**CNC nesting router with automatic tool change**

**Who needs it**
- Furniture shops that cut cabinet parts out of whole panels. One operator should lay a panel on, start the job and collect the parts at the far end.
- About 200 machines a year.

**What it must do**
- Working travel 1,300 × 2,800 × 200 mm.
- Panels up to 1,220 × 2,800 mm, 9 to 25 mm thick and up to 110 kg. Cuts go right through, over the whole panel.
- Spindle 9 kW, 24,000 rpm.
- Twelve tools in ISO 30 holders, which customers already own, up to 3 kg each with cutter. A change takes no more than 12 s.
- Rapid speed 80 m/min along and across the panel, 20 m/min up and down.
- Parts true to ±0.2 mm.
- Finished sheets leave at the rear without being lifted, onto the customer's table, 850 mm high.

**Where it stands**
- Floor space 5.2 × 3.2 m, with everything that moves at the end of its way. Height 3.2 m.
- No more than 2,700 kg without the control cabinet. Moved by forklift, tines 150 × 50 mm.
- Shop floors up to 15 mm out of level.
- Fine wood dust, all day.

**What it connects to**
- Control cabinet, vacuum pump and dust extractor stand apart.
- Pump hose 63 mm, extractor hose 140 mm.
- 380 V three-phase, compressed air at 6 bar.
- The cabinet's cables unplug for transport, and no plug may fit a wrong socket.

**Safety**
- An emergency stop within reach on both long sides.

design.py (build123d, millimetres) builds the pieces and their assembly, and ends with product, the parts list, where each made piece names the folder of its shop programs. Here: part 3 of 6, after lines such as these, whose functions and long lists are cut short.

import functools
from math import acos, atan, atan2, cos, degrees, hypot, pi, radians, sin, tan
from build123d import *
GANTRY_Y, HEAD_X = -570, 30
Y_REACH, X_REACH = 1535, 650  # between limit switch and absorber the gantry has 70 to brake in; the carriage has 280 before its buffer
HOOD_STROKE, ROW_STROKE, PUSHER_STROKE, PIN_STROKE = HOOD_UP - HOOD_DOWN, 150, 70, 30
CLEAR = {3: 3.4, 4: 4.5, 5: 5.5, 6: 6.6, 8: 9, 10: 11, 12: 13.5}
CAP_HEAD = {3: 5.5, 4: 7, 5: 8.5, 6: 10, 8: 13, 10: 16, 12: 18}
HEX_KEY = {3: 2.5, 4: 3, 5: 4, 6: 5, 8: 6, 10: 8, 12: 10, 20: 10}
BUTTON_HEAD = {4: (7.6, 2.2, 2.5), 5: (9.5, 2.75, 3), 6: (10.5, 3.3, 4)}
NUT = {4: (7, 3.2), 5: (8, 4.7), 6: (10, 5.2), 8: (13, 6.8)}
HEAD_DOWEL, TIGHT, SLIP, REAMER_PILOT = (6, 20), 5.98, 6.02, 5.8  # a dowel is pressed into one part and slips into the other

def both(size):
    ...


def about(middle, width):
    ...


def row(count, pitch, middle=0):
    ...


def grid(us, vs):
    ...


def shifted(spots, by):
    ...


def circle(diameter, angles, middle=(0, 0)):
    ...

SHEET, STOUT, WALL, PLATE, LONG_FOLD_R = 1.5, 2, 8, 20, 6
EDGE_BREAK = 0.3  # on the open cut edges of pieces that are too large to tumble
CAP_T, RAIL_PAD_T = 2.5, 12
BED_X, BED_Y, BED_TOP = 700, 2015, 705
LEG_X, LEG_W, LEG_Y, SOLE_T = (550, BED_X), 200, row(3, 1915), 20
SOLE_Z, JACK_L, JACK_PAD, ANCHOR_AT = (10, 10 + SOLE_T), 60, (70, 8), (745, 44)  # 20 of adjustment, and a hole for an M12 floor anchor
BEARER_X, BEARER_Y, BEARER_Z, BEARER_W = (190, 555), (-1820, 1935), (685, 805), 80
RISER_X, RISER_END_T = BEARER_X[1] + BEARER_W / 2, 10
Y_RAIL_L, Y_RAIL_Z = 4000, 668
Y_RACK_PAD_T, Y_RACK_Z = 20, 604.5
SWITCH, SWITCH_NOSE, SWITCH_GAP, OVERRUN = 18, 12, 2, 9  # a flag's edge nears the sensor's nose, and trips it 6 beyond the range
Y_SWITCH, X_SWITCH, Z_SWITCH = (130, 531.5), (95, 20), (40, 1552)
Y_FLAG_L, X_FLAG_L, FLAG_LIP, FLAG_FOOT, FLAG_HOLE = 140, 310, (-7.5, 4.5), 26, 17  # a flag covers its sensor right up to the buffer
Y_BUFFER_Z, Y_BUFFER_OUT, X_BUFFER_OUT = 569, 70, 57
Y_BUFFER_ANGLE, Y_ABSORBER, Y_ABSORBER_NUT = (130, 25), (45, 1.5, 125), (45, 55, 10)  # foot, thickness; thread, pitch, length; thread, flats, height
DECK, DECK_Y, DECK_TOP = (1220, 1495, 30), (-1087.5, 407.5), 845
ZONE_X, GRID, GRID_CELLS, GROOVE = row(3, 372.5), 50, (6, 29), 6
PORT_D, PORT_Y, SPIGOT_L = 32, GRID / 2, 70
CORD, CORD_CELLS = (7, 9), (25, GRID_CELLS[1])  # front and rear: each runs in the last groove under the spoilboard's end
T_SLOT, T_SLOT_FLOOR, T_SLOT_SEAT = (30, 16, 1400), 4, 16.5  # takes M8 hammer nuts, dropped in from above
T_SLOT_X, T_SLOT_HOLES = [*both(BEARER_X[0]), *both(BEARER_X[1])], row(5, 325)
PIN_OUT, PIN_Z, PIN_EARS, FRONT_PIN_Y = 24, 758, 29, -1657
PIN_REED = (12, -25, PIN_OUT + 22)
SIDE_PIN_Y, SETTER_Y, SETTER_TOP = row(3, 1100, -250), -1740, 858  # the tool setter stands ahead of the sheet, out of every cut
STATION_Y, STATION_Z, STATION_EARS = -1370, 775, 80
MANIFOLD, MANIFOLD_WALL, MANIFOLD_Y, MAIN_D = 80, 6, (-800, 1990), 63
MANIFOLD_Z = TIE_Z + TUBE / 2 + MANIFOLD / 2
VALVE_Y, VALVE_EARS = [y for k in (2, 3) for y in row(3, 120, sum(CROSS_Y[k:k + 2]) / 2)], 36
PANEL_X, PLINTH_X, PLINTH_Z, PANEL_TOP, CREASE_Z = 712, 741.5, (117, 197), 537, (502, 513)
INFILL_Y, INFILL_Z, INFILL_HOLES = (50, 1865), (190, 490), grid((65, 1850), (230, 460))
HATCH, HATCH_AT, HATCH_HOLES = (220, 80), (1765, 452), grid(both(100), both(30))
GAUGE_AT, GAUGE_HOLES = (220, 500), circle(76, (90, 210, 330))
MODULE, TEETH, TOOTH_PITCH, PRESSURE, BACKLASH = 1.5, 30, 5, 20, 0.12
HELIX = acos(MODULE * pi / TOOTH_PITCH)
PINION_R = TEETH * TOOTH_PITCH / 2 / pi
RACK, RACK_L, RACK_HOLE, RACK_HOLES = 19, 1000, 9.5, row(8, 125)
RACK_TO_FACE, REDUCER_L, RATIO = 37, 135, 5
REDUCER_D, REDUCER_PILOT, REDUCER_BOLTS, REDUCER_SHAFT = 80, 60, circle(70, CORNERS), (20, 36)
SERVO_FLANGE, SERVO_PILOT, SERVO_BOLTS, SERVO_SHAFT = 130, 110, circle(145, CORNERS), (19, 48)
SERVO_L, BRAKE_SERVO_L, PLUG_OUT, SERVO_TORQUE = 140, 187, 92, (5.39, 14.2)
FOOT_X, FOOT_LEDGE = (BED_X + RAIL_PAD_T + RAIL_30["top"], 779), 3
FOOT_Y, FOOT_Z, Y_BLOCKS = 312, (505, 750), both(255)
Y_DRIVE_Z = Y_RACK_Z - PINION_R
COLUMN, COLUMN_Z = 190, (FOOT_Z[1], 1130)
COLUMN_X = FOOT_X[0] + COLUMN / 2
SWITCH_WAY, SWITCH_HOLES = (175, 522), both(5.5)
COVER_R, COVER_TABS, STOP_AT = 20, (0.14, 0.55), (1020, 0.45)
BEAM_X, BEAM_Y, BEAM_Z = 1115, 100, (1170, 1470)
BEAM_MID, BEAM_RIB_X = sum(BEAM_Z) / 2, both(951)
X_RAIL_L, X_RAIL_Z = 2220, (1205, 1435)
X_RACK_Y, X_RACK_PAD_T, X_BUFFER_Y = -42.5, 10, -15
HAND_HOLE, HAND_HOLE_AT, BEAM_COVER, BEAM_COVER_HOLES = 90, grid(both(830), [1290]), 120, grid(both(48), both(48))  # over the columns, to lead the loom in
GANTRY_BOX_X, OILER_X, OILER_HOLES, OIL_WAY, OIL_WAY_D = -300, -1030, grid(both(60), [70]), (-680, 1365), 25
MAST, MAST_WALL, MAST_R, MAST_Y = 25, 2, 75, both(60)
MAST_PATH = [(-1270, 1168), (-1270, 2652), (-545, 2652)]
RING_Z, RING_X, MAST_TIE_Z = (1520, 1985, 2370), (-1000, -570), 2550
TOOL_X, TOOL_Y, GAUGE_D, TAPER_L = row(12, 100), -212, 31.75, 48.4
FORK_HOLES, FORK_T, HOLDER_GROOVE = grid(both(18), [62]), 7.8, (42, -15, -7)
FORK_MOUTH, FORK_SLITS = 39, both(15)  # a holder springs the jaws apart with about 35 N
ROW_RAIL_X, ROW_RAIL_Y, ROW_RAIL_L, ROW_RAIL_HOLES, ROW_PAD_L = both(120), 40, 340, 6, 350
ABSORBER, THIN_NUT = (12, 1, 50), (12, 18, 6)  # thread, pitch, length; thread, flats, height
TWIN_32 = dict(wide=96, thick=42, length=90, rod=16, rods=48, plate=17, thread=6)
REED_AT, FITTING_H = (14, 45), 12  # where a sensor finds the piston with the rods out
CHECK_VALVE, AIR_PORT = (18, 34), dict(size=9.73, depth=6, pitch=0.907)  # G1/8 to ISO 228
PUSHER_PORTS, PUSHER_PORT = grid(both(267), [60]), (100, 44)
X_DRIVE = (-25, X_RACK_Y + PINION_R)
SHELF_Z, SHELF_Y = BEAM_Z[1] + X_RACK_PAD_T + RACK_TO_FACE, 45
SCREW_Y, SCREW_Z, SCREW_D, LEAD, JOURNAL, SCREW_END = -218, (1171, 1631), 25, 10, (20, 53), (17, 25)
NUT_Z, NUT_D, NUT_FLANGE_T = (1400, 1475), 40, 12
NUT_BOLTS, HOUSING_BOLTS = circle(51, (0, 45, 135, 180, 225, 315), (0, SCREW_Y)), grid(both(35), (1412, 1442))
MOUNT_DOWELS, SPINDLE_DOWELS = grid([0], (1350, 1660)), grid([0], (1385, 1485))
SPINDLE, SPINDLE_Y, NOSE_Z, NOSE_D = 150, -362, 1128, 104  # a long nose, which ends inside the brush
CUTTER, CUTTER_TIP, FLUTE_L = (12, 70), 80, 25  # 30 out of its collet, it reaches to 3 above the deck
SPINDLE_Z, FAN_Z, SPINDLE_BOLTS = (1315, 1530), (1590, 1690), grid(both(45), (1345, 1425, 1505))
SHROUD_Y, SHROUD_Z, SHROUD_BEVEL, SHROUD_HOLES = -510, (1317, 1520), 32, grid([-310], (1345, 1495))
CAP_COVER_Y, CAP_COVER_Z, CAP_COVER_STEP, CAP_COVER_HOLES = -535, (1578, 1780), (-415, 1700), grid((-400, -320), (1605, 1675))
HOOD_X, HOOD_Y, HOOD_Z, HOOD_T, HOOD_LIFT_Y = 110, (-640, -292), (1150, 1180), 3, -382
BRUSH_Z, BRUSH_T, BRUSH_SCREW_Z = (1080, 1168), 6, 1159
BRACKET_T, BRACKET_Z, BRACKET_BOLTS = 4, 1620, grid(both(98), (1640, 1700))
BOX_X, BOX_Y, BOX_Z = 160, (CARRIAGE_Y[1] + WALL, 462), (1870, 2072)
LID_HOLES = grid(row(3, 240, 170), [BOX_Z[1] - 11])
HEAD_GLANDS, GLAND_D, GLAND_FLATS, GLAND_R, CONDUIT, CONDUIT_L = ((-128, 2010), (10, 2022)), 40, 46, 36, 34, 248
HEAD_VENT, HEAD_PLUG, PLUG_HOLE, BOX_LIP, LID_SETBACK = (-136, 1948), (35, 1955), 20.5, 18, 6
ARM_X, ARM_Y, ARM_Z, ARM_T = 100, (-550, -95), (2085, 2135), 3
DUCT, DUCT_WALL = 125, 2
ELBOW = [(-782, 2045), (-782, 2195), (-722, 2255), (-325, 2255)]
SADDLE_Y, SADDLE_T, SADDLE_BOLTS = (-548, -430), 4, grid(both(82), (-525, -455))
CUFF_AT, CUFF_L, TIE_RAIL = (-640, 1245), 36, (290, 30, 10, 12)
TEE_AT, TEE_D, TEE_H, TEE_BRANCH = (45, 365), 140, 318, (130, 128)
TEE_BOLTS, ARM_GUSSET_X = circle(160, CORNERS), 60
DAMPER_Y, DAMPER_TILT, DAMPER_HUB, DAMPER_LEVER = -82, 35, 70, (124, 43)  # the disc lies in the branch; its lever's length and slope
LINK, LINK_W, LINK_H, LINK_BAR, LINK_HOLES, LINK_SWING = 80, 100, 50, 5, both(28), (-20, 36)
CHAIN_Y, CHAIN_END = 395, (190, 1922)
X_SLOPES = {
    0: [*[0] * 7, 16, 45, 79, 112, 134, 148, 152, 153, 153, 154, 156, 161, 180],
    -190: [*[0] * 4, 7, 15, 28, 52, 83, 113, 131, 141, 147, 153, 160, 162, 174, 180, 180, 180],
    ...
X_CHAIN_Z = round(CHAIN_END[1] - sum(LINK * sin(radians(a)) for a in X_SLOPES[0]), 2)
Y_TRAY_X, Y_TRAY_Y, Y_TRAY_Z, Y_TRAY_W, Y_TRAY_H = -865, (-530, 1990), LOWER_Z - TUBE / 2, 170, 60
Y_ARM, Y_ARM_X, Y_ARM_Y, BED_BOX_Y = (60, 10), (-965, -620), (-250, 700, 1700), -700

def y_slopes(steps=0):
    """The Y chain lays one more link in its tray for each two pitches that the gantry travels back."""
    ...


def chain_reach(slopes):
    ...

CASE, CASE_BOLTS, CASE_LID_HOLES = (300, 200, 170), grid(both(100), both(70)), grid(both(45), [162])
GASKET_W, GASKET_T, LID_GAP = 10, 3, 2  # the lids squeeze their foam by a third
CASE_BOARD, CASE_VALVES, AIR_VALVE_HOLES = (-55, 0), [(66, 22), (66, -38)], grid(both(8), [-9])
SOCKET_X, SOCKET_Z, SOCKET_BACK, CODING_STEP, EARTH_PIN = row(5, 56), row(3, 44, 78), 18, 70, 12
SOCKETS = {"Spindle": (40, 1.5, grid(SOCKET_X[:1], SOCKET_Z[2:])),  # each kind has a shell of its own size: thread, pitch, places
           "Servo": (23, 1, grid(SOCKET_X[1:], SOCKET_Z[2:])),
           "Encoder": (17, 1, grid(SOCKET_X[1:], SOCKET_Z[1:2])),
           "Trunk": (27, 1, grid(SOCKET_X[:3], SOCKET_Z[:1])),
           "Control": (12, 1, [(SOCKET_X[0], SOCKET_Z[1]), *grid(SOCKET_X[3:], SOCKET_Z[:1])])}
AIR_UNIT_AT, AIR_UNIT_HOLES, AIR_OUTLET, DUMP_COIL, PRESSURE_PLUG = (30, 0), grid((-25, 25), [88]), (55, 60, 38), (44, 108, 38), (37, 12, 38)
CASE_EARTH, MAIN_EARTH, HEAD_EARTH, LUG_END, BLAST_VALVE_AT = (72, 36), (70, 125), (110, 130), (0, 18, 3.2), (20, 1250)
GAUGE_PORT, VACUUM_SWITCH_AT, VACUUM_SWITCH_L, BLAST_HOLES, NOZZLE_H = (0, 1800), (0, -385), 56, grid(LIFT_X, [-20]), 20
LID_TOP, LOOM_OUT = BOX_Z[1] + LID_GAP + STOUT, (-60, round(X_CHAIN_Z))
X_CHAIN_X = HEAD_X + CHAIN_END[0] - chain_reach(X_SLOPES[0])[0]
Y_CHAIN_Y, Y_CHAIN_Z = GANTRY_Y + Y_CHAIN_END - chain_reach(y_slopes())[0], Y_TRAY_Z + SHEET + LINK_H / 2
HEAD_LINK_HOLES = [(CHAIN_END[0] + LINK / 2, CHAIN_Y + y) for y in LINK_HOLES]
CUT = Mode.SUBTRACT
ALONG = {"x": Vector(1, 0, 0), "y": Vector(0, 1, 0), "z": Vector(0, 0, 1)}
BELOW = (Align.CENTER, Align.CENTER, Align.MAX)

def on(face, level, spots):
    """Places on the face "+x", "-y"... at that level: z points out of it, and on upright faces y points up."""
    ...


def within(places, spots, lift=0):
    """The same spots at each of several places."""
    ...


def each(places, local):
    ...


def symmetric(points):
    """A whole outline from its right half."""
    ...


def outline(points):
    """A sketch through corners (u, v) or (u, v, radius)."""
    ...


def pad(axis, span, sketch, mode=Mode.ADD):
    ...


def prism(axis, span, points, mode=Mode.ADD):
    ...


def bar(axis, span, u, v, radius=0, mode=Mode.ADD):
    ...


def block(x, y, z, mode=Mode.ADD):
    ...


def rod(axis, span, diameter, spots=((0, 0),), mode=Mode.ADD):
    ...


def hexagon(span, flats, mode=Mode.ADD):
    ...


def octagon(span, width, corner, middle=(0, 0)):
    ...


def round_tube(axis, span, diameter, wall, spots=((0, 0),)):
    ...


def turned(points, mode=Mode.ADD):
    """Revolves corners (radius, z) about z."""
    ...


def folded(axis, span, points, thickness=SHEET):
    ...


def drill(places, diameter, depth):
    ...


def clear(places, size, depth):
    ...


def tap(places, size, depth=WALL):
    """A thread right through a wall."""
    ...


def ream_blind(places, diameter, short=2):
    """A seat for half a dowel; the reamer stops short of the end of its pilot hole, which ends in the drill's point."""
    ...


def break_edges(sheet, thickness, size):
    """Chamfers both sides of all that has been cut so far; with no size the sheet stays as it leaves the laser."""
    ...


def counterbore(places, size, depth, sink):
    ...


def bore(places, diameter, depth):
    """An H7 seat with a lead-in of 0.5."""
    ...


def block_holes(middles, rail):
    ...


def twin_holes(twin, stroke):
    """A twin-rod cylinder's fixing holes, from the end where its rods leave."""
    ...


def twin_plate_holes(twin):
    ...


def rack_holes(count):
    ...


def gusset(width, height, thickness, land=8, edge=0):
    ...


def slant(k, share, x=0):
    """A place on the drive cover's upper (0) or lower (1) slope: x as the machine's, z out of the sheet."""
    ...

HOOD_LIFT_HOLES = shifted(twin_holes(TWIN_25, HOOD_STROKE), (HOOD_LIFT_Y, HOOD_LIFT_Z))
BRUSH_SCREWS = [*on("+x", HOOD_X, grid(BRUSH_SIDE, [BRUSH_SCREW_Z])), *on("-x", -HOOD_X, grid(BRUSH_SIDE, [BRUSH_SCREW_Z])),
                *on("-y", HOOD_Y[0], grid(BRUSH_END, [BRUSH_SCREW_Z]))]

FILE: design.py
def make_head_box_end(edge=EDGE_BREAK):
    """The lid's gasket lies on its lip."""
    (low, top), bend = BOX_Z, 2 * STOUT
    with BuildPart() as end:
        prism("y", (0, STOUT), symmetric([(BOX_X, low, bend), (BOX_X, top - bend)]))
        folded("x", both(BOX_X - STOUT), [(BOX_LIP, top), (0, top), (0, top - BOX_LIP)], STOUT)
        if edge:  # it runs on round the corners and up both sides
            chamfer(end.faces().sort_by(Axis.Y)[0].edges().sort_by(Axis.Z)[0], edge)
    return end.part


def make_head_box_front(edge=EDGE_BREAK):
    with BuildPart() as end:
        add(make_head_box_end(edge))
        drill(on("-y", 0, HEAD_GLANDS[:1]), GLAND_D + 0.3, STOUT)
        drill(on("-y", 0, [HEAD_VENT]), PLUG_HOLE, STOUT)
    return end.part


def make_chain_shelf():
    with BuildPart() as shelf:
        block((BOX_X, HEAD_LINK_HOLES[0][0] + 15), about(CHAIN_Y, LINK_W), (-BRACKET_T, 0))
        clear(on("+z", 0, HEAD_LINK_HOLES), 5, BRACKET_T)
    return shelf.part


def make_head_box_lid(edge=EDGE_BREAK):
    x, low = BOX_X + STOUT, BOX_Z[1] - 20
    with BuildPart() as lid:
        folded("y", (BOX_Y[0] + LID_SETBACK, BOX_Y[1]), [(x, low), (x, LID_TOP), (-x, LID_TOP), (-x, low)], STOUT)
        break_edges(lid, STOUT, edge)
        clear(on("+x", x, LID_HOLES) + on("-x", -x, LID_HOLES), 4, STOUT)
        clear(on("+z", LID_TOP, shifted(TEE_BOLTS, TEE_AT)), 6, STOUT)
    return lid.part


def make_duct_arm(edge=EDGE_BREAK):
    (front, rear), (low, top) = ARM_Y, ARM_Z
    with BuildPart() as arm:
        folded("y", ARM_Y, [(ARM_X, low), (ARM_X, top), (-ARM_X, top), (-ARM_X, low)], ARM_T)
        prism("x", both(2 * ARM_X), [(rear, low + 4), (rear - 40, top - 12), (rear - 40, top), (rear, top)], CUT)
        break_edges(arm, ARM_T, edge)
        clear(on("+z", top, SADDLE_BOLTS), 6, ARM_T)
    return arm.part


def make_arm_gusset():
    return gusset(130, 130, BRACKET_T)


def make_saddle_base():
    with BuildPart() as base:
        bar("z", (0, SADDLE_T), both(ARM_X), (SADDLE_Y[0] - 12, SADDLE_Y[1] + 12), 5)
        clear(on("+z", SADDLE_T, SADDLE_BOLTS), 6, SADDLE_T)
    return base.part


def make_duct_saddle():
    high = ELBOW[-1][1] - ARM_Z[1] - SADDLE_T
    with BuildPart() as saddle:
        prism("y", both(SADDLE_T / 2), symmetric([(ARM_X - 4, 0), (DUCT / 2 + 4, high - 10)]))
        rod("y", both(SADDLE_T), DUCT + 0.1, [(0, high)], CUT)
    return saddle.part


ELBOW_MITRES = [(0, -22.5), (22.5, -22.5), (22.5, 0)]
ELBOW_LENGTHS = [hypot(b[0] - a[0], b[1] - a[1]) for a, b in zip(ELBOW, ELBOW[1:])]


def elbow_piece(k):
    """A length of the mitred elbow along z; the inside of the bend is at +x."""
    length, (start, end) = ELBOW_LENGTHS[k], (DUCT * tan(radians(a)) for a in ELBOW_MITRES[k])
    with BuildPart() as pipe:
        round_tube("z", (-DUCT, length + DUCT), DUCT, DUCT_WALL)
        prism("y", both(DUCT), [(-0.6 * DUCT, -0.6 * start), (0.6 * DUCT, 0.6 * start), (0.6 * DUCT, length + 0.6 * end), (-0.6 * DUCT, length - 0.6 * end)], Mode.INTERSECT)
    return pipe.part


def make_elbow_inlet():
    return elbow_piece(0)


def make_elbow_knee():
    return elbow_piece(1)


def make_elbow_outlet():
    return elbow_piece(2)


def make_tie_rail():
    """The extractor's hose is tied to it."""
    long, high, thick, radius = TIE_RAIL
    with BuildPart() as rail:
        with BuildLine(Plane.YZ) as path:
            FilletPolyline((0, 0), (0, high), (long, high), (long, 0), radius=radius)
        with BuildSketch():
            Circle(thick / 2)
        sweep(path=path.wire())
    return rail.part


# ======================================================================== Bought pieces

def shank(size, length):
    tip = min(0.6, 0.12 * size)
    return [(size / 2, 0), (size / 2, tip - length), (size / 2 - tip, -length), (0, -length)]


@functools.cache
def make_cap_screw(size, length):
    head = CAP_HEAD[size] / 2
    with BuildPart() as screw:
        turned([(0, size), (0.9 * head, size), (head, 0.9 * size), (head, 0), *shank(size, length)])
        hexagon((0.45 * size, size), HEX_KEY[size], CUT)
    return screw.part


@functools.cache
def make_button_screw(size, length):
    head, high, key = BUTTON_HEAD[size]
    with BuildPart() as screw:
        turned([(0, high), (0.24 * head, high), (0.44 * head, 0.45 * high), (head / 2, 0.15 * high), (head / 2, 0), *shank(size, length)])
        hexagon((0.3 * high, high), key, CUT)
    return screw.part


@functools.cache
def make_tapping_screw():
    with BuildPart() as screw:
        turned([(0, 3.4), (2.6, 3.4), (4, 2), (4, 0), (2.1, 0), (2.1, -6.1), (0.4, -9.5), (0, -9.5)])
        block(both(2), both(0.45), (1.6, 3.4), CUT)
        block(both(0.45), both(2), (1.6, 3.4), CUT)
    return screw.part


def make_levelling_screw():
    across, high = JACK_PAD
    with BuildPart() as screw:
        turned([(0, 0), (across / 2, 0), (across / 2, high / 2), (14, high), (10, high), (10, JACK_L - 1), (9, JACK_L), (0, JACK_L)])
        hexagon((JACK_L - 8, JACK_L), HEX_KEY[20], CUT)
    return screw.part


def plain_nut(size, flats, high):
    with BuildPart() as nut:
        hexagon((0, high), flats)
        rod("z", (0, high), size, mode=CUT)
    return nut.part


@functools.cache
def make_nut(size):
    return plain_nut(size, *NUT[size])


@functools.cache
def make_ring(inside, outside, high):
    """Washers, spacers and bearing rings."""
    with BuildPart() as ring:
        round_tube("z", (0, high), outside, (outside - inside) / 2)
    return ring.part


def make_dowel(diameter, length):
    with BuildPart() as pin:
        rod("z", (0, length), diameter)
        chamfer(pin.edges().filter_by(GeomType.CIRCLE), diameter / 10)
    return pin.part


def rail_section(rail, play=0):
    w, n, h = rail["wide"] / 2 + play, rail["waist"] / 2 + play, rail["high"]
    return symmetric([(w, -play), (w, h * 0.45), (n, h * 0.58), (n, h * 0.68), (w, h * 0.8), (w, h * 0.95 + play), (w - h * 0.05, h + play)])


def make_rail(rail, length, holes):
    with BuildPart() as bar_:
        prism("x", both(length / 2), rail_section(rail))
        with Locations(*on("+z", rail["high"], grid(row(holes, rail["pitch"]), [0]))):
            CounterBoreHole(rail["hole"] / 2, rail["head"] / 2, rail["sink"], rail["high"])
    return bar_.part


def make_rail_block(rail):
    over_caps, long, wide = rail["block"]
    with BuildPart() as runner:
        block(both(long / 2), both(wide / 2), (rail["gap"], rail["top"]))
        block(both(over_caps / 2), both(wide / 2 - 0.7), (rail["gap"], rail["top"] - 2))
        prism("x", both(over_caps), rail_section(rail, 0.15), CUT)
        tap(on("+z", rail["top"], block_holes([(0, 0)], rail)), rail["thread"], rail["deep"])
    return runner.part


def make_rail_cap(rail):
    with BuildPart() as cap:
        rod("z", (-CAP_T, 0), rail["head"])
    return cap.part


def make_rack():
    """Its pitch line is the x axis; its ends run through a tooth gap, so that lengths butt."""
    flank = tan(radians(PRESSURE)) / cos(HELIX)
    tooth = [(TOOTH_PITCH / 4 - 1.25 * MODULE * flank, 1.25 * MODULE), (TOOTH_PITCH / 4 + MODULE * flank, -MODULE)]
    tooth += [(TOOTH_PITCH - x, y) for x, y in reversed(tooth)]
    teeth = [(start + x, y) for start in range(0, RACK_L, TOOTH_PITCH) for x, y in tooth]
    side = [(0, RACK - MODULE), (0, 1.25 * MODULE), *teeth, (RACK_L, 1.25 * MODULE), (RACK_L, RACK - MODULE)]
    with BuildPart() as rack:
        extrude(outline(shifted(side, (-RACK_L / 2 - RACK / 2 * tan(HELIX), 0))), RACK / cos(HELIX), dir=(sin(HELIX), 0, cos(HELIX)))
        counterbore(on("+z", RACK, rack_holes(1)), 6, RACK, 7)
    return rack.part


def make_pinion():
    angle = atan(tan(radians(PRESSURE)) / cos(HELIX))
    involute = lambda r: tan(a := acos(PINION_R * cos(angle) / r)) - a
    half = lambda r: (TOOTH_PITCH / 2 - BACKLASH) / 2 / PINION_R + involute(PINION_R) - involute(r)
    polar = lambda r, a: (r * cos(a), r * sin(a))
    root, radii, face = PINION_R - 1.25 * MODULE, [PINION_R + k * MODULE for k in (-1, 0, 1)], RACK
    twist, low = -tan(HELIX) / PINION_R, -RACK_TO_FACE
    with BuildPart() as pinion:
        with BuildSketch(Plane.XY.offset(low), mode=Mode.PRIVATE) as wheel:
            with BuildLine():
                for k in range(TEETH):
                    mid = pi / 2 - twist * face / 2 + 2 * pi * k / TEETH
                    up, down = ([polar(r, mid + side * half(r)) for r in radii] for side in (-1, 1))
                    ThreePointArc(*up)
                    Line(up[2], down[2])
                    ThreePointArc(*down)
                    beyond = mid + 2 * pi / TEETH - half(radii[0])
                    Polyline(down[0], polar(root, mid + half(radii[0])), polar(root, beyond), polar(radii[0], beyond))
            make_face()
        add(Solid.extrude_linear_with_rotation(wheel.sketch.face(), (0, 0, low), (0, 0, face), degrees(twist * face)))
        rod("z", (low + face, -4), 36)
        rod("z", (low, 0), REDUCER_SHAFT[0], mode=CUT)
        block(both(3), (0, 12.8), (low, 0), CUT)  # keyway to DIN 6885
    return pinion.part


def make_key():
    with BuildPart() as key:
        bar("y", (6.5, 12.5), both(3), (-32, -7), 2.9)
    return key.part


def make_reducer_case():
    flange = REDUCER_L - 36
    with BuildPart() as case:
        turned([(13, -3), (REDUCER_PILOT / 2, -3), (REDUCER_PILOT / 2, 0), (REDUCER_D / 2, 0), (REDUCER_D / 2, 30), (39, 30), (39, 62),
                (REDUCER_D / 2, 62), (REDUCER_D / 2, flange), (23, flange), (23, 10), (13, 10)])
        bar("z", (flange, REDUCER_L), both(SERVO_FLANGE / 2), both(SERVO_FLANGE / 2), 10)
        rod("z", (flange, REDUCER_L), 46, mode=CUT)
        bore(on("+z", REDUCER_L, [(0, 0)]), SERVO_PILOT, 6)
        tap(on("+z", REDUCER_L, SERVO_BOLTS), 8, 16)
        tap(on("-z", 0, REDUCER_BOLTS), 6, 12)
        drill(each(HUB_SCREW, Pos(0, 0, SERVO_FLANGE / 2)), 10, SERVO_FLANGE / 2)  # a key reaches the hub's screw
    return case.part


def make_reducer_output():
    shaft, long = REDUCER_SHAFT
    with BuildPart() as output:
        turned([(0, -long), (shaft / 2 - 0.5, -long), (shaft / 2, 0.5 - long), (shaft / 2, -4), (12.9, -4), (12.9, 10.1), (22.9, 10.1), (22.9, 70), (0, 70)])
        add(make_key(), mode=CUT)
        tap(on("-z", -long, [(0, 0)]), 6, 16)
    return output.part


HUB_SCREW, COUPLING_SCREWS = on("+y", 6, [(15, 117)]), on("+y", 6, grid([15], (7.5, 44.5)))


def pinch(places):
    """The seat and thread of an M5 screw across a collar's slit."""
    drill(each(places, Pos(0, 0, 30)), CAP_HEAD[5] + 0.5, 30)
    clear(places, 5, 6)
    tap(places, 5, 24)


def make_reducer_input():
    with BuildPart() as hub:
        turned([(0, 70.5), (22.9, 70.5), (22.9, 125), (SERVO_SHAFT[0] / 2, 125), (SERVO_SHAFT[0] / 2, 84), (0, 84)])
        block((0, 25), both(0.75), (88, 125), CUT)
        pinch(HUB_SCREW)
    return hub.part


def servo_plugs(length):
    """Where the power and the encoder plug sit on a servo's +x side."""
    return [(0, length - 62), (0, length - 15)]


def make_servo_case(length):
    with BuildPart() as case:
        bar("z", (0, 12), both(SERVO_FLANGE / 2), both(SERVO_FLANGE / 2), 10)
        rod("z", (-5, 0), SERVO_PILOT)
        octagon((12, length - 30), 124, 37)
        for z in (30, length - 44):
            block(both(70), both(70), (z, z + 1), CUT)
            rod("z", (z, z + 1), 120)
        turned([(0, length - 30), (52, length - 30), (50, length, 6), (0, length)])
        for spot, size in zip(servo_plugs(length), (30, 18)):
            rod("x", (45, PLUG_OUT), size, [spot])
        turned([(0, -5), (10.1, -5), (10.1, 14.9), (32.5, 14.9), (32.5, 100.1), (0, 100.1)], CUT)
        clear(on("+z", 12, SERVO_BOLTS), 8, 12)
    return case.part


def make_servo_rotor():
    shaft, long = SERVO_SHAFT
    with BuildPart() as rotor:
        turned([(0, -long), (shaft / 2 - 0.5, -long), (shaft / 2, 0.5 - long), (shaft / 2, -6), (10, -6), (10, 15), (32, 15), (32, 100), (0, 100)])
    return rotor.part


def make_ball_screw():
    (low, top), seat, end = SCREW_Z, JOURNAL[0] / 2, SCREW_END[0] / 2
    neck, tip = top + JOURNAL[1], top + JOURNAL[1] + SCREW_END[1]
    with BuildPart() as screw:
        turned([(0, low - 16), (seat - 0.5, low - 16), (seat, low - 15.5), (seat, low), (SCREW_D / 2, low), (SCREW_D / 2, top), (seat, top),
                (seat, neck), (end, neck), (end, tip - 0.5), (end - 0.5, tip), (0, tip)])
    return screw.part


def make_ball_nut():
    with BuildPart() as nut:
        rod("z", (0, NUT_FLANGE_T), 62)
        block(both(31), both(24), (0, NUT_FLANGE_T), Mode.INTERSECT)
        rod("z", (-73, 0), NUT_D)
        rod("z", (-73, NUT_FLANGE_T), SCREW_D + 0.4, mode=CUT)
        clear(on("+z", NUT_FLANGE_T, shifted(NUT_BOLTS, (0, -SCREW_Y))), 6, NUT_FLANGE_T)
    return nut.part


def make_lock_nut():
    with BuildPart() as nut:
        round_tube("z", (0, 10), 32, 6)
        with PolarLocations(16, 4):
            Box(4, 4, 20, mode=CUT)
    return nut.part


def make_coupling():
    with BuildPart() as coupling:
        turned([(SCREW_END[0] / 2, 0), (22, 0), (22, 18), (17, 18), (17, 22), (22, 22), (22, 28), (17, 28), (17, 32), (22, 32), (22, 52),
                (SERVO_SHAFT[0] / 2, 52), (SERVO_SHAFT[0] / 2, 23), (SCREW_END[0] / 2, 23)])
        for span in ((0, 15), (36, 52)):
            block((0, 25), both(0.75), span, CUT)
        pinch(COUPLING_SCREWS)
    return coupling.part


def make_buffer(diameter, high, stud):
    with BuildPart() as buffer:
        turned([(0, high), (diameter / 2 - 2, high, diameter / 5), (diameter / 2, 0), *shank(stud, 10)])
    return buffer.part


def make_spindle_body():
    """Its nose takes ISO 30 holders."""
    side = shifted(SHROUD_HOLES + HOOD_LIFT_HOLES + CAP_COVER_HOLES, (-SPINDLE_Y, 0))
    with BuildPart() as body:
        turned([(0, NOSE_Z + 2), (NOSE_D / 2 - 2, NOSE_Z + 2), (NOSE_D / 2, NOSE_Z + 4), (NOSE_D / 2, SPINDLE_Z[0]), (0, SPINDLE_Z[0])])
        octagon(SPINDLE_Z, SPINDLE, 12)
        rod("z", (SPINDLE_Z[1], FAN_Z[0]), 112)  # the release cylinder
        octagon(FAN_Z, SPINDLE, 12)
        for diameter in (40, 70, 100):  # the fan's grille
            turned([(diameter / 2, FAN_Z[1]), (diameter / 2, FAN_Z[1] - 6), (diameter / 2 + 10, FAN_Z[1] - 6), (diameter / 2 + 10, FAN_Z[1])], CUT)
        turned(spindle_shaft_section(0.1), CUT)
        tap(on("+y", SPINDLE / 2, SPINDLE_BOLTS), 8, 16)
        ream_blind(on("+y", SPINDLE / 2, SPINDLE_DOWELS), TIGHT)
        tap(on("+x", SPINDLE / 2, side) + on("-x", -SPINDLE / 2, side), 5, 12)
    return body.part


def spindle_shaft_section(play):
    low, top = SPINDLE_Z[0] + 30 - play, SPINDLE_Z[1] - 30 + play
    return [(0, NOSE_Z), (26 + play, NOSE_Z), (26 + play, low), (36 + play, low), (36 + play, top), (18 + play, top), (18 + play, top + 50), (0, top + 50)]


def taper(*beyond):
    """The 7:24 taper from the gauge line up, and the corners beyond its small end."""
    return [(GAUGE_D / 2, 0), (GAUGE_D / 2 - TAPER_L * 7 / 48, TAPER_L), *shifted(beyond, (0, TAPER_L)), (0, TAPER_L + beyond[-1][1])]


def make_spindle_shaft():
    with BuildPart() as shaft:
        turned(spindle_shaft_section(0))
        turned(shifted([(0, 0), *taper((10, 0), (10, 60))], (0, NOSE_Z)), CUT)
    return shaft.part


def make_spindle_gripper():
    """The drawbar's four fingers, which catch under the pull stud's head."""
    with BuildPart() as gripper:
        turned([(0, 60), (8, 60), (8, 15), (7, 15), (5.8, 17.5), (5.8, 18.3), (6.5, 19), (6.5, 50), (0, 50)])
        block(both(1), both(9), (15, 48), CUT)
        block(both(9), both(1), (15, 48), CUT)
    return gripper.part


def make_spindle_terminal_box():
    front = -SPINDLE / 2
    with BuildPart() as box:
        bar("y", (front - 62, front), both(56), (1335, 1485), 6)
        rod("z", (1485, 1545), CONDUIT + 8, [(0, front - 38)])
        rod("z", (1485, 1525), 14, grid(both(38), [front - 45]))
        rod("y", (front - 67, front - 62), 18, [(30, 1412)])  # the release button
    return box.part


def make_tool_holder():
    (root, low, high), floor = HOLDER_GROOVE, CUTTER[1] - CUTTER_TIP
    with BuildPart() as holder:
        turned([(0, floor), (CUTTER[0] / 2, floor), (CUTTER[0] / 2, -50), (19, -50), (24, -45), (24, -29), (19, -29), (19, -20), (25, -20), (25, low), (root / 2, low),
                (root / 2, high), (25, high), (25, -3), (GAUGE_D / 2, -3), *taper((8.5, 0), (8.5, 5), (4.5, 6), (4.5, 17), (6.4, 19), (6.4, 22), (4.5, 24))])
    return holder.part


def make_cutter():
    with BuildPart() as cutter:
        rod("z", (-CUTTER_TIP, CUTTER[1] - CUTTER_TIP), CUTTER[0])
        for side in (1, -1):  # two straight flutes, which leave a raked edge
            prism("z", (-CUTTER_TIP, FLUTE_L - CUTTER_TIP), [(side * x, side * y) for x, y in ((2.5, -1), (8, 0.6), (8, 8), (-2, 8))], CUT)
    return cutter.part


def make_tool_fork():
    with BuildPart() as fork:
        prism("z", (0, FORK_T), symmetric([(29, -22, 4), (34, 5, 20), (28, 40, 30), (28, 78, 5)]))
        rod("z", (0, FORK_T), HOLDER_GROOVE[0], mode=CUT)
        prism("z", (0, FORK_T), symmetric([(23.5, -22), (FORK_MOUTH / 2, -10), (FORK_MOUTH / 2, 0)]), CUT)
        for x in FORK_SLITS:  # the slits that let the jaws spring
            bar("z", (0, FORK_T), about(x, 6), (8, 46), 2.5, CUT)
        clear(on("+z", FORK_T, FORK_HOLES), 6, FORK_T)
    return fork.part


def twin_ports(twin, stroke):
    return [(0, 12), (0, twin["length"] + stroke - 12)]


def make_twin_body(twin, stroke, fittings=2):
    long = twin["length"] + stroke
    with BuildPart() as body:
        bar("y", (0, long), both(twin["wide"] / 2), (0, twin["thick"]), 2)
        rod("y", (0, long - 8), twin["rod"] + 0.1, grid(both(twin["rods"] / 2), [twin["thick"] / 2]), CUT)
        for x in both(REED_AT[0]):  # sensor slots
            block(about(x, 4), (0, long), (twin["thick"] - 4, twin["thick"]), CUT)
        rod("z", (twin["thick"], twin["thick"] + FITTING_H), 11, twin_ports(twin, stroke)[-fittings:])
        clear(on("+z", twin["thick"], twin_holes(twin, stroke)), twin["thread"], twin["thick"])
    return body.part


def lifting_port():
    return on("+z", TWIN_32["thick"], twin_ports(TWIN_32, PUSHER_STROKE)[:1])


def make_lift_cylinder():
    with BuildPart() as body:
        add(make_twin_body(TWIN_32, PUSHER_STROKE, fittings=1))
        drill(lifting_port(), AIR_PORT["size"], AIR_PORT["depth"] + 2)
    return body.part


def make_twin_rods(twin, stroke):
    end = -1 - twin["plate"]
    with BuildPart() as rods:
        bar("y", (end, -1), both(twin["wide"] / 2 - 1), (1, twin["thick"] - 1), 2)
        rod("y", (-1, twin["length"] + stroke - 10), twin["rod"], grid(both(twin["rods"] / 2), [twin["thick"] / 2]))
        tap(on("-y", end, grid(twin_plate_holes(twin), [twin["thick"] / 2])), twin["thread"], twin["plate"])
    return rods.part


def make_reed_switch():
    with BuildPart() as switch:
        block(both(2), both(11), (-4, 1))
    return switch.part


def make_check_valve():
    """It shuts the air in under the pistons until the other line is pressed, so that the pusher stays up when the supply fails."""
    across, high = CHECK_VALVE
    with BuildPart() as valve:
        rod("z", (-AIR_PORT["depth"], 0), AIR_PORT["size"])
        rod("z", (0, high - 6), across)
        hexagon((high - 6, high), 14)
    return valve.part


def make_shock_absorber():
    size, _, length = ABSORBER
    with BuildPart() as absorber:
        turned([(0, 0), *shank(size, length)])
        hexagon((-length, 5 - length), HEX_KEY[6], CUT)
    return absorber.part


def make_end_absorber():
    """Drawn with its rod out; the gantry presses it in by 50."""
    size, _, length = Y_ABSORBER
    with BuildPart() as absorber:
        turned([(0, 63), (18, 63), (18, 50), (9, 50), (9, 0), *shank(size, length)])
    return absorber.part


def make_blast_nozzle():
    with BuildPart() as nozzle:
        hexagon((0, NOZZLE_H), 17)
        turned([(0, 0), (THIN_NUT[0] / 2, 0), (THIN_NUT[0] / 2, -12), (2.5, -24), (0, -24)])
        rod("z", (-24, NOZZLE_H), 2.5, mode=CUT)
        rod("z", (4, NOZZLE_H), 10.1, mode=CUT)
    return nozzle.part

def ear_flange():
    bar("z", (0, 6), both(PIN_EARS + 7), both(24), 4)
    clear(on("+z", 6, grid(both(PIN_EARS), [0])), 5, 6)


def make_pin_cylinder():
    with BuildPart() as body:
        ear_flange()
        bar("y", both(45), both(22), (0, PIN_OUT + 22), 5)
        rod("y", (-35, 45), 20.1, [(0, PIN_OUT)], CUT)
        block(about(PIN_REED[0], 4), both(45), (PIN_REED[2] - 4, PIN_REED[2]), CUT)  # sensor slot
    return body.part


def make_locating_pin():
    top = DECK_TOP + 8 - PIN_Z
    with BuildPart() as pin:
        rod("y", (-34, top), 20, [(0, PIN_OUT)])
        chamfer(pin.edges().filter_by(GeomType.CIRCLE), 1)
    return pin.part


def make_tool_setter():
    top = SETTER_TOP - PIN_Z
    with BuildPart() as setter:
        ear_flange()
        bar("y", (-20, 40), both(21), (0, 62), 5)
        rod("y", (40, top - 10), 36, [(0, 40)])
        rod("y", (top - 10, top), 20, [(0, 40)])
    return setter.part


def make_button_station():
    with BuildPart() as station:
        bar("z", (0, 4), both(STATION_EARS + 9), both(20), 4)
        bar("z", (0, 56), both(STATION_EARS - 8), both(29), 5)
        clear(on("+z", 4, grid(both(STATION_EARS), [0])), 5, 4)
    return station.part


def make_push_button():
    with BuildPart() as button:
        turned([(0, 0), (14, 0), (14, 9), (11, 9), (11, 14, 2), (0, 14)])
    return button.part


def make_stop_body():
    with BuildPart() as body:
        turned([(0, -20), (11, -20), (11, 0), (14.75, 0), (14.75, 11), (0, 11)])
    return body.part


def make_stop_head():
    with BuildPart() as head:
        turned([(0, 11), (10, 11), (10, 20), (20, 20), (20, 39, 9), (0, 39)])
    return head.part


def make_stop_contacts():
    with BuildPart() as contacts:
        rod("z", (-21, -STOUT), 29)
        block(both(19), both(15), (-47, -21))
        rod("z", (-20.5, 0), 22, mode=CUT)
    return contacts.part


def make_ball_unit():
    """Its ball stays under the level of a spoilboard that has been skimmed."""
    with BuildPart() as unit:
        turned([(0, 15), (13, 15), (18, 10), (18, 0), *shank(8, 20)])
        with Locations((0, 0, 12)):
            Sphere(8)
    return unit.part


def make_seal_cord(cells):
    """Its free section, about the groove's middle: the vacuum draws the spoilboard down and squeezes it by a third."""
    wide, long, span = GRID_CELLS[0] * GRID, cells * GRID, about(-GROOVE / 2, CORD[1])
    with BuildPart() as cord:
        bar("z", span, both((wide + CORD[0]) / 2), both((long + CORD[0]) / 2), CORD[0] / 2)
        block(both((wide - CORD[0]) / 2), both((long - CORD[0]) / 2), span, CUT)
    return cord.part


def make_zone_valve():
    with BuildPart() as valve:
        bar("z", (0, 8), both(28), both(VALVE_EARS + 9), 6)
        bar("z", (8, 62), both(28), both(27), 8)
        rod("z", (62, 112), 42)
        rod("x", (0, 66), PORT_D, [(0, 36)])
        rod("z", (0, 50), 25, mode=CUT)
        rod("x", (0, 66), 24, [(0, 36)], CUT)
        clear(on("+z", 8, grid([0], both(VALVE_EARS))), 6, 8)
    return valve.part


def make_vacuum_gauge():
    with BuildPart() as gauge:
        turned([(0, -42), (6, -42), (6, -26), (31.5, -26), (31.5, 0), (43, 0), (43, 2), (33, 2), (32, 7), (29, 7), (29, 5), (0, 5)])
        clear(on("+z", 2, GAUGE_HOLES), 4, 2)
    return gauge.part


def make_vacuum_switch():
    with BuildPart() as switch:
        turned([(0, VACUUM_SWITCH_L), (6, VACUUM_SWITCH_L), (6, 44), (12, 44), (12, 0), *shank(10, 8)])
        hexagon((0, 10), 27)
    return switch.part


def make_tube_fitting():
    with BuildPart() as fitting:
        hexagon((0, 18), 12)
        rod("z", (-6, 0), 6)
        rod("z", (-6, 18), 3, mode=CUT)
        rod("z", (4, 18), 6.1, mode=CUT)
    return fitting.part


def make_earth_lug():
    with BuildPart() as lug:
        rod("z", (0, 1), 10)
        block(both(2.5), (0, 12), (0, 1))
        rod("y", (8, LUG_END[1]), 6, [(0, LUG_END[2])])
        clear([Pos(0, 0, 1)], 5, 1)
    return lug.part


def make_air_valve():
    with BuildPart() as valve:
        block((-35, 42), both(13.5), (0, 18))
        block((42, 68), (-13, 38), (0, 18))
        rod("x", (68, 76), 12, [(0, 9)])
        drill(on("+z", 18, AIR_VALVE_HOLES), 3.3, 18)
    return valve.part


def make_seal_air_regulator():
    with BuildPart() as regulator:
        bar("z", (0, 18), both(35), (-13.5, 26), 3)
        rod("z", (18, 60), 24, [(0, 12)])
        drill(on("+z", 18, AIR_VALVE_HOLES), 3.3, 18)
    return regulator.part


def make_air_unit():
    end, level, out = AIR_OUTLET
    with BuildPart() as unit:
        bar("z", (0, 2), both(32), (45, 96), 3)
        bar("y", about(level, 40), (-19, end), (0, out + 20), 4)
        rod("y", (-25, 118), 32, [(0, out)])
        rod("z", (out + 20, out + 38), 38, [(0, level)])
        rod("x", (-42, 0), 12, [(level, out)])  # takes the coupler of the shop's air hose
        for x, y, z in (DUMP_COIL, PRESSURE_PLUG):
            rod("y", (level, y), 20, [(x, z)])
        clear(on("+z", 2, AIR_UNIT_HOLES), 4, 2)
    return unit.part


def make_oiler():
    with BuildPart() as oiler:
        bar("z", (0, 3), both(75), (20, 82), 5)
        bar("y", (-105, 20), both(75), (0, 105), 12)
        bar("y", (20, 85), both(45), (0, 90), 6)
        rod("y", (20, 36), 26, [(-60, 70)])
        clear(on("+z", 3, OILER_HOLES), 6, 3)
    return oiler.part


def make_limit_switch():
    with BuildPart() as switch:
        bar("x", both(SWITCH), both(SWITCH / 2), (0, SWITCH), 1)
        clear(on("+z", SWITCH, grid([0], SWITCH_HOLES)), 3, SWITCH)
    return switch.part


def make_socket(shell, coding):
    """Sockets of one size differ in the angle between their two keys, so that each plug fits only its own."""
    r = shell / 2
    with BuildPart() as socket:
        turned([(0, -SOCKET_BACK), (r, -SOCKET_BACK), (r, 0), (r + 3.5, 0), (r + 3.5, 3), (r, 3), (r, 20), (r - 2, 20), (r - 2, 6), (0, 6)])
        with Locations(*[Rot(0, 0, turn) * Pos(0, r - 2, 20) for turn in (0, CODING_STEP * (coding + 1))]):
            Box(shell / 8, 2.4, 14, align=BELOW)
    return socket.part


def make_conduit_gland():
    with BuildPart() as gland:
        turned([(0, -12), (GLAND_D / 2, -12), (GLAND_D / 2, 0), (CONDUIT / 2 + 5, 0), (CONDUIT / 2 + 5, 34, 4), (0, 34)])
        hexagon((0, 8), GLAND_FLATS)
        rod("z", (-12, 34), CONDUIT + 0.5, mode=CUT)
    return gland.part


def make_elbow_gland():
    """It turns the conduit toward -x."""
    with BuildPart() as gland:
        round_tube("z", (-12, 0), GLAND_D, 4)
        hexagon((0, 6), GLAND_FLATS)
        rod("z", (0, 6), GLAND_D - 8, mode=CUT)
        with BuildSketch(Plane.XY.offset(6)):
            Circle(GLAND_D / 2 + 1)
            Circle(GLAND_D / 2 - 4, mode=CUT)
        revolve(axis=Axis((-GLAND_R, 0, 6), (0, -1, 0)), revolution_arc=90)
        round_tube("x", (-GLAND_R - 18, -GLAND_R), CONDUIT + 10, 5, [(0, GLAND_R + 6)])
    return gland.part


def make_motor_conduit():
    r = CONDUIT / 2
    ribs = [corner for z in range(0, CONDUIT_L, 8) for corner in ((r, z), (r, z + 5), (r - 1, z + 6.5))]
    with BuildPart() as conduit:
        turned([(r - 2, 0), *ribs, (r, CONDUIT_L), (r - 2, CONDUIT_L)])
    return conduit.part


@functools.cache
def make_grommet(hole, wall=STOUT):
    r = hole / 2
    with BuildPart() as grommet:
        turned([(r - 3, 2), (r + 3, 2), (r + 3, 0), (r, 0), (r, -wall), (r + 0.7, -wall), (r - 1, -wall - 3), (r - 3, -wall - 3)])
    return grommet.part


def snap_profile(half, wall, flange=3, high=3):
    """Half the section of a soft part that snaps into a sheet: flange, neck and barb."""
    return [(half + flange, high), (half + flange, 0), (half, 0), (half, -wall), (half + 0.7, -wall), (half - 1, -wall - 3)]


def lane_holes(holes, span):
    for name, spot in holes.items():
        rod("z", span, GAUGES[name][0], [spot], CUT)


def make_cable_entry(name):
    """It seals round each line that passes it."""
    entry = ENTRIES[name]
    with BuildPart() as plate:
        for axis, size, mode in zip("yx", entry["size"], (Mode.ADD, Mode.INTERSECT)):
            prism(axis, both(max(entry["size"])), symmetric(snap_profile(size / 2, entry["wall"])), mode)
        lane_holes(entry["holes"], both(10))
    return plate.part


def make_loom_clamp():
    """It takes the chain's pull off the sockets."""
    x = CASE_BOLTS[-1][1]
    with BuildPart() as clamp:
        bar("y", both(LINK_H / 2), both(x + 7), both(15), 3)
        rod("y", both(LINK_H / 2), CLEAR[6], grid(both(x), [0]), CUT)
        lane_holes(ENTRIES["Loom entry"]["holes"], both(15))
    return clamp.part


def make_exhaust_vent():
    with BuildPart() as vent:
        turned([(0, 18), (11, 18), *snap_profile(PLUG_HOLE / 2, STOUT, 6, 12), (0, -STOUT - 3)])
        rod("z", (-STOUT - 3, 12), 12, mode=CUT)
    return vent.part


def make_blanking_plug():
    with BuildPart() as plug:
        turned([(0, 6), (12, 6), *snap_profile(PLUG_HOLE / 2, STOUT, 8), (0, -STOUT - 3)])
    return plug.part


def make_tube_plug():
    with BuildPart() as plug:
        bar("z", (0, 4), both(MAST / 2), both(MAST / 2), 2 * MAST_WALL)
        bar("z", (-12, 0), both(MAST / 2 - MAST_WALL + 0.3), both(MAST / 2 - MAST_WALL + 0.3), MAST_WALL)
        bar("z", (-12, 0), both(MAST / 2 - 2 * MAST_WALL), both(MAST / 2 - 2 * MAST_WALL), 1, CUT)
    return plug.part


def make_gasket(x, y, bend):
    """Its free section, under the lid's face at z = 0 and clear of the lid's bends."""
    with BuildPart() as gasket:
        block(x, y, (-GASKET_T, 0))
        chamfer(gasket.edges().group_by(Axis.Z)[-1], 0.6 * bend)
        block((x[0] + GASKET_W, x[1] - GASKET_W), (y[0] + GASKET_W, y[1] - GASKET_W), (-GASKET_T, 0), CUT)
    return gasket.part


def make_port_cap():
    r, high = PUSHER_PORT[0] / 2 - 0.3, PUSHER_PORT[1]
    with BuildPart() as cap:
        turned([(0, high), (r, high), (r, 5), (r + 2, 5), (r + 2, high + 2, 2), (0, high + 2)])
    return cap.part


def make_brush():
    x, y = HOOD_X - HOOD_T, (HOOD_Y[0] + HOOD_T, HOOD_Y[1] - HOOD_T)
    with BuildPart() as brush:
        bar("z", BRUSH_Z, both(x), y, 10)
        bar("z", BRUSH_Z, both(x - BRUSH_T), (y[0] + BRUSH_T, y[1] - BRUSH_T), 4, CUT)
        with Locations((0, sum(y) / 2, HOOD_Z[0] - 4)):  # the gaps between the tufts
            with GridLocations(12, 1, 16, 1):
                Box(1.5, 400, 60, align=BELOW, mode=CUT)
            with GridLocations(1, 12, 1, 27):
                Box(250, 1.5, 60, align=BELOW, mode=CUT)
        clear(BRUSH_SCREWS, 4, HOOD_T + BRUSH_T)
    return brush.part


def hose(points, start, end, first_cuff=CUFF_L):
    """Ribbed dust hose through points, with a straight cuff beyond each end."""
    inner, start, end = DUCT / 2, Vector(start), Vector(end)
    path = Edge.make_spline([Vector(p) for p in points], [start, end])
    count = 2 * round(path.length / 22)
    stations = [(path @ 0 - start * first_cuff, start, 1.5), *[(path @ (k / count), path % (k / count), 1.5 + 3 * (k % 2)) for k in range(count + 1)],
                (path @ 1 + end * CUFF_L, end, 1.5)]
    side = lambda way: (ALONG["x"] - way * way.X).normalized()
    with BuildPart() as tube:
        for mode in (Mode.ADD, CUT):
            add(Solid.make_loft([Wire.make_circle(inner + (0 if mode == CUT else wall), Plane(at, side(way), way)) for at, way, wall in stations], True), mode=mode, clean=False)
    return tube.part


def make_drop_hose():
    return hose([(0, CUFF_AT[0], CUFF_AT[1] + CUFF_L + 12), (0, -705, 1510), (0, -763, 1760), (0, ELBOW[0][0], ELBOW[0][1] - 2)], (0, 0, 1), (0, 0, 1), 10)


def make_top_hose():
    x, y = TEE_AT
    return hose([(0, ELBOW[-1][0] + 2, ELBOW[-1][1]), (0, -160, 2216), (8, -5, 2160), (32, 130, 2192), (x, y - TEE_BRANCH[0] - 2, LID_TOP + TEE_BRANCH[1])], (0, 1, 0), (0, 1, 0))


def make_hose_clamp():
    inner = DUCT / 2 + 1.5
    with BuildPart() as clamp:
        round_tube("z", both(6), 2 * inner + 1.6, 0.8)
        bar("y", both(12), (inner + 0.2, inner + 11), both(6), 3)
    return clamp.part


DAMPER_SEAT = Pos(0, DAMPER_Y, TEE_BRANCH[1]) * Rot(0, DAMPER_TILT, 0)


def make_duct_tee():
    (reach, high), shaft = TEE_BRANCH, each([DAMPER_SEAT], on("+x", DAMPER_HUB, [(0, 0)])[0])
    with BuildPart() as tee:
        rod("z", (0, 3), TEE_D + 40)
        rod("z", (0, TEE_H), TEE_D)
        rod("y", (-reach, 0), DUCT, [(0, high)])
        with Locations(*shaft):
            Cylinder(10, 2 * DAMPER_HUB, align=BELOW)
        rod("z", (3, TEE_H), TEE_D - 3, mode=CUT)
        rod("y", (-reach, 0), DUCT - 3, [(0, high)], CUT)
        drill(shaft, 8.2, 2 * DAMPER_HUB - 2)
        clear(on("+z", 3, TEE_BOLTS), 6, 3)
    return tee.part


def make_damper():
    hub, (length, slope) = DAMPER_HUB, DAMPER_LEVER
    with BuildPart() as damper:
        rod("z", both(0.75), DUCT - 3.6)
        rod("x", (2.2 - hub, hub), 8)
        rod("x", (hub, hub + 10), 20)
        with BuildSketch(mode=Mode.PRIVATE) as lever:
            with Locations(*circle(length, [slope])):
                SlotCenterToCenter(length, 11, rotation=slope)
        pad("x", (hub + 2, hub + 10), lever.sketch)
    return damper.part


def make_chain_link():
    """Its studs at the origin snap into the eyes of the link before."""
    half, r = LINK_W / 2, LINK_H / 2
    with BuildPart() as link:
        inner, outer = (half - 8.2, half - 4.2), (half - 4, half)
        rod("y", inner, LINK_H)
        block((0, 52), inner, both(r))
        rod("y", outer, LINK_H, [(LINK, 0)])
        block((28, LINK), outer, both(r))
        block((28, 52), (inner[0], half), both(r))
        rod("y", (inner[0], half), 16)
        rod("y", outer, 16.2, [(LINK, 0)], CUT)
        for z in ((-r, LINK_BAR - r), (r - LINK_BAR, r)):
            block(about(LINK / 2, 50), (0, inner[0] - 0.5), z)
            block((28, 52), (0, half), z)
        rod("z", both(r), CLEAR[5], [(LINK / 2, LINK_HOLES[1])], CUT)
        mirror(about=Plane.XZ)
    return link.part


# ======================================================================== Places

HERE, STANCE = [Pos()], Rot(0, 0, -90)
SIDES = [Pos(), Rot(0, 0, 180)]  # the left side is the right one turned round


def stood(*point):
    """A point or a way in the machine's axes, as the machine stands."""
    return [round(c, 5) + 0 for c in (STANCE * Pos(*point)).position]


def sides(places):
    return [side * place for side in SIDES for place in places]


def ends(face, level, half, across):
    first, last = on(face, level, grid(both(half), [across]))
    return [first, last * Rot(0, 0, 180)]


def flags(face, level, switch, reach, length):
    return on(face, level, shifted(grid(both(reach + OVERRUN + length / 2), [SWITCH_NOSE]), switch))


GANTRY, HEAD = Pos(0, GANTRY_Y, 0), Pos(HEAD_X, GANTRY_Y, 0)
DRIVE_NAMES = ["Y right", "Y left", "X"]
PINS = [f"pin {k}" for k in range(1, 6)]
SLOPES = {"X": X_SLOPES[0], "Y": y_slopes()}
LINKS = {axis: [fixed, *[f"{axis} link {k}" for k in range(2, len(SLOPES[axis]))], moving] for axis, fixed, moving in (("X", "gantry", "carriage"), ("Y", "bed", "gantry"))}
CHAINS = {axis: [start * Pos(x, 0, z) * Rot(0, -slope, 0) for k, slope in enumerate(SLOPES[axis]) for x, z in [chain_reach(SLOPES[axis][:k])]]
          for axis, start in (("X", GANTRY * Pos(X_CHAIN_X, CHAIN_Y, X_CHAIN_Z)), ("Y", Pos(Y_TRAY_X, Y_CHAIN_Y, Y_CHAIN_Z) * Rot(0, 0, 90)))}
CARRIERS = ["gantry", "gantry", "carriage"]
PINIONS, ROTORS = ([f"{name} {what}" for name in DRIVE_NAMES] for what in ("pinion", "rotor"))
FRAMES = {**dict.fromkeys(("gantry", "tool row", "pusher"), GANTRY), **dict.fromkeys(("carriage", "screw", "slide", "spindle", "hood", "damper"), HEAD), "bed": Pos()}

LEGS = sides([Pos(0, y, 0) for y in LEG_Y])
QUARTERS = sides([Pos(), Pos(0, -sum(INFILL_Y), 0)])
DECKS = [Pos(0, DECK_Y[0], DECK_TOP), Pos(0, DECK_Y[1], DECK_TOP) * Rot(0, 0, 180)]
T_SLOTS = within(DECKS, grid(T_SLOT_X, [0]), -T_SLOT_SEAT)
Y_RAILS = sides(on("+x", BED_X + RAIL_PAD_T, [(0, Y_RAIL_Z)]))
Y_RACKS = sides(on("+x", BED_X + Y_RACK_PAD_T, [(0, Y_RACK_Z)]))
Y_BUFFERS, X_BUFFERS = ends("+x", BED_X, BED_Y - 2, Y_BUFFER_Z), ends("+z", BEAM_Z[1], BEAM_X - 12, X_BUFFER_Y)
TRANSPORT = ends("+x", BED_X, -FOOT_Y, Y_BUFFER_Z)  # here spare X buffer brackets hold the gantry at the bed's middle, with their backs to its feet
Y_FLAGS, X_FLAGS = flags("+x", BED_X, Y_SWITCH, Y_REACH, Y_FLAG_L), flags("+z", BEAM_Z[1], X_SWITCH, X_REACH, X_FLAG_L)
VALVES = [place * Rot(0, 0, 180 * (k % 2)) for k, place in enumerate(on("+z", MANIFOLD_Z + MANIFOLD / 2, grid([0], VALVE_Y)))]
PIN_SEATS = [*on("+x", BEARER_X[0] + BEARER_W / 2, [(FRONT_PIN_Y, PIN_Z)]), *on("-x", -BEARER_X[0] - BEARER_W / 2, [(FRONT_PIN_Y, PIN_Z)]),
             *on("-x", -RISER_X - STOUT, grid(SIDE_PIN_Y, [PIN_Z]))]
SETTER, STATION = on("-x", -RISER_X - STOUT, [(SETTER_Y, PIN_Z)]), on("+x", RISER_X + STOUT, [(STATION_Y, STATION_Z)])
BUTTONS = within(STATION, grid(row(4, 32), [0]), 56)
HATCHES = sides(on("+x", PANEL_X, symmetric([HATCH_AT])))
GAUGE = on("+y", BED_Y + SHEET, [GAUGE_AT])
BED_BOX = Pos(Y_TRAY_X, BED_BOX_Y, Y_TRAY_Z) * Rot(0, 0, 90)
BED_SOCKETS = {kind: [BED_BOX * place for place in on("+y", CASE[1] / 2, spots)] for kind, (_, _, spots) in SOCKETS.items()}
AIR_UNIT, MAIN_STUD = (each([BED_BOX], place) for place in on("-x", -CASE[0] / 2, [AIR_UNIT_AT, MAIN_EARTH]))
LOOM_CLAMP = each(on("+y", Y_ARM_Y[0], [(Y_TRAY_X, Y_CHAIN_Z)]), Rot(0, 0, 180))
Y_TRAY_SCREWS = [(Y_TRAY_X + x, y) for y in Y_ARM_Y for x in both(CASE_BOLTS[-1][1])]

DRIVES = [*[GANTRY * place for place in sides(on("+x", FOOT_X[0], [(0, Y_DRIVE_Z)]))], HEAD * Pos(*X_DRIVE, SHELF_Z) * Rot(0, 0, 180)]
SERVOS = [drive * Pos(0, 0, REDUCER_L) * Rot(0, 0, turn) for drive, turn in zip(DRIVES, (0, 180, -90))]
RIBS = sides([Pos(COLUMN_X, 0, COLUMN_Z[0]) * turn * Pos(0, COLUMN / 2, 0) for turn in SIDES])
STOPS = sides([slant(0, STOP_AT[1], STOP_AT[0])])
Y_SWITCHES = sides(each(on("-x", FOOT_X[0], [Y_SWITCH]), Rot(0, 0, 90)))
X_RAILS = on("-y", -BEAM_Y - RAIL_PAD_T, grid([0], X_RAIL_Z))
X_RACKS = [Pos(0, X_RACK_Y, BEAM_Z[1] + X_RACK_PAD_T) * Rot(0, 0, 180)]
GANTRY_BOX, OILER = on("+y", BEAM_Y, grid((GANTRY_BOX_X, OILER_X), [BEAM_MID]))
CASES, CASE_SIDES = [BED_BOX, GANTRY * GANTRY_BOX], [Pos(0, y, 0) for y in both((CASE[1] - SHEET) / 2)]
HAND_HOLES = on("+y", BEAM_Y, HAND_HOLE_AT)
MAST_ENDS = on("-z", MAST_PATH[0][1], grid([MAST_PATH[0][0]], MAST_Y)) + on("+x", MAST_PATH[-1][0], grid(MAST_Y, [MAST_PATH[-1][1]]))
RUNGS = [*on("-x", MAST_PATH[0][0] - MAST / 2, grid([0], RING_Z)), *each(on("+z", MAST_PATH[1][1] + MAST / 2, grid(RING_X, [0])), Rot(0, 0, 90))]
ROW_RAILS = each(on("-z", BEAM_Z[0] - RAIL_PAD_T, grid(ROW_RAIL_X, [ROW_RAIL_Y])), Rot(0, 0, -90))
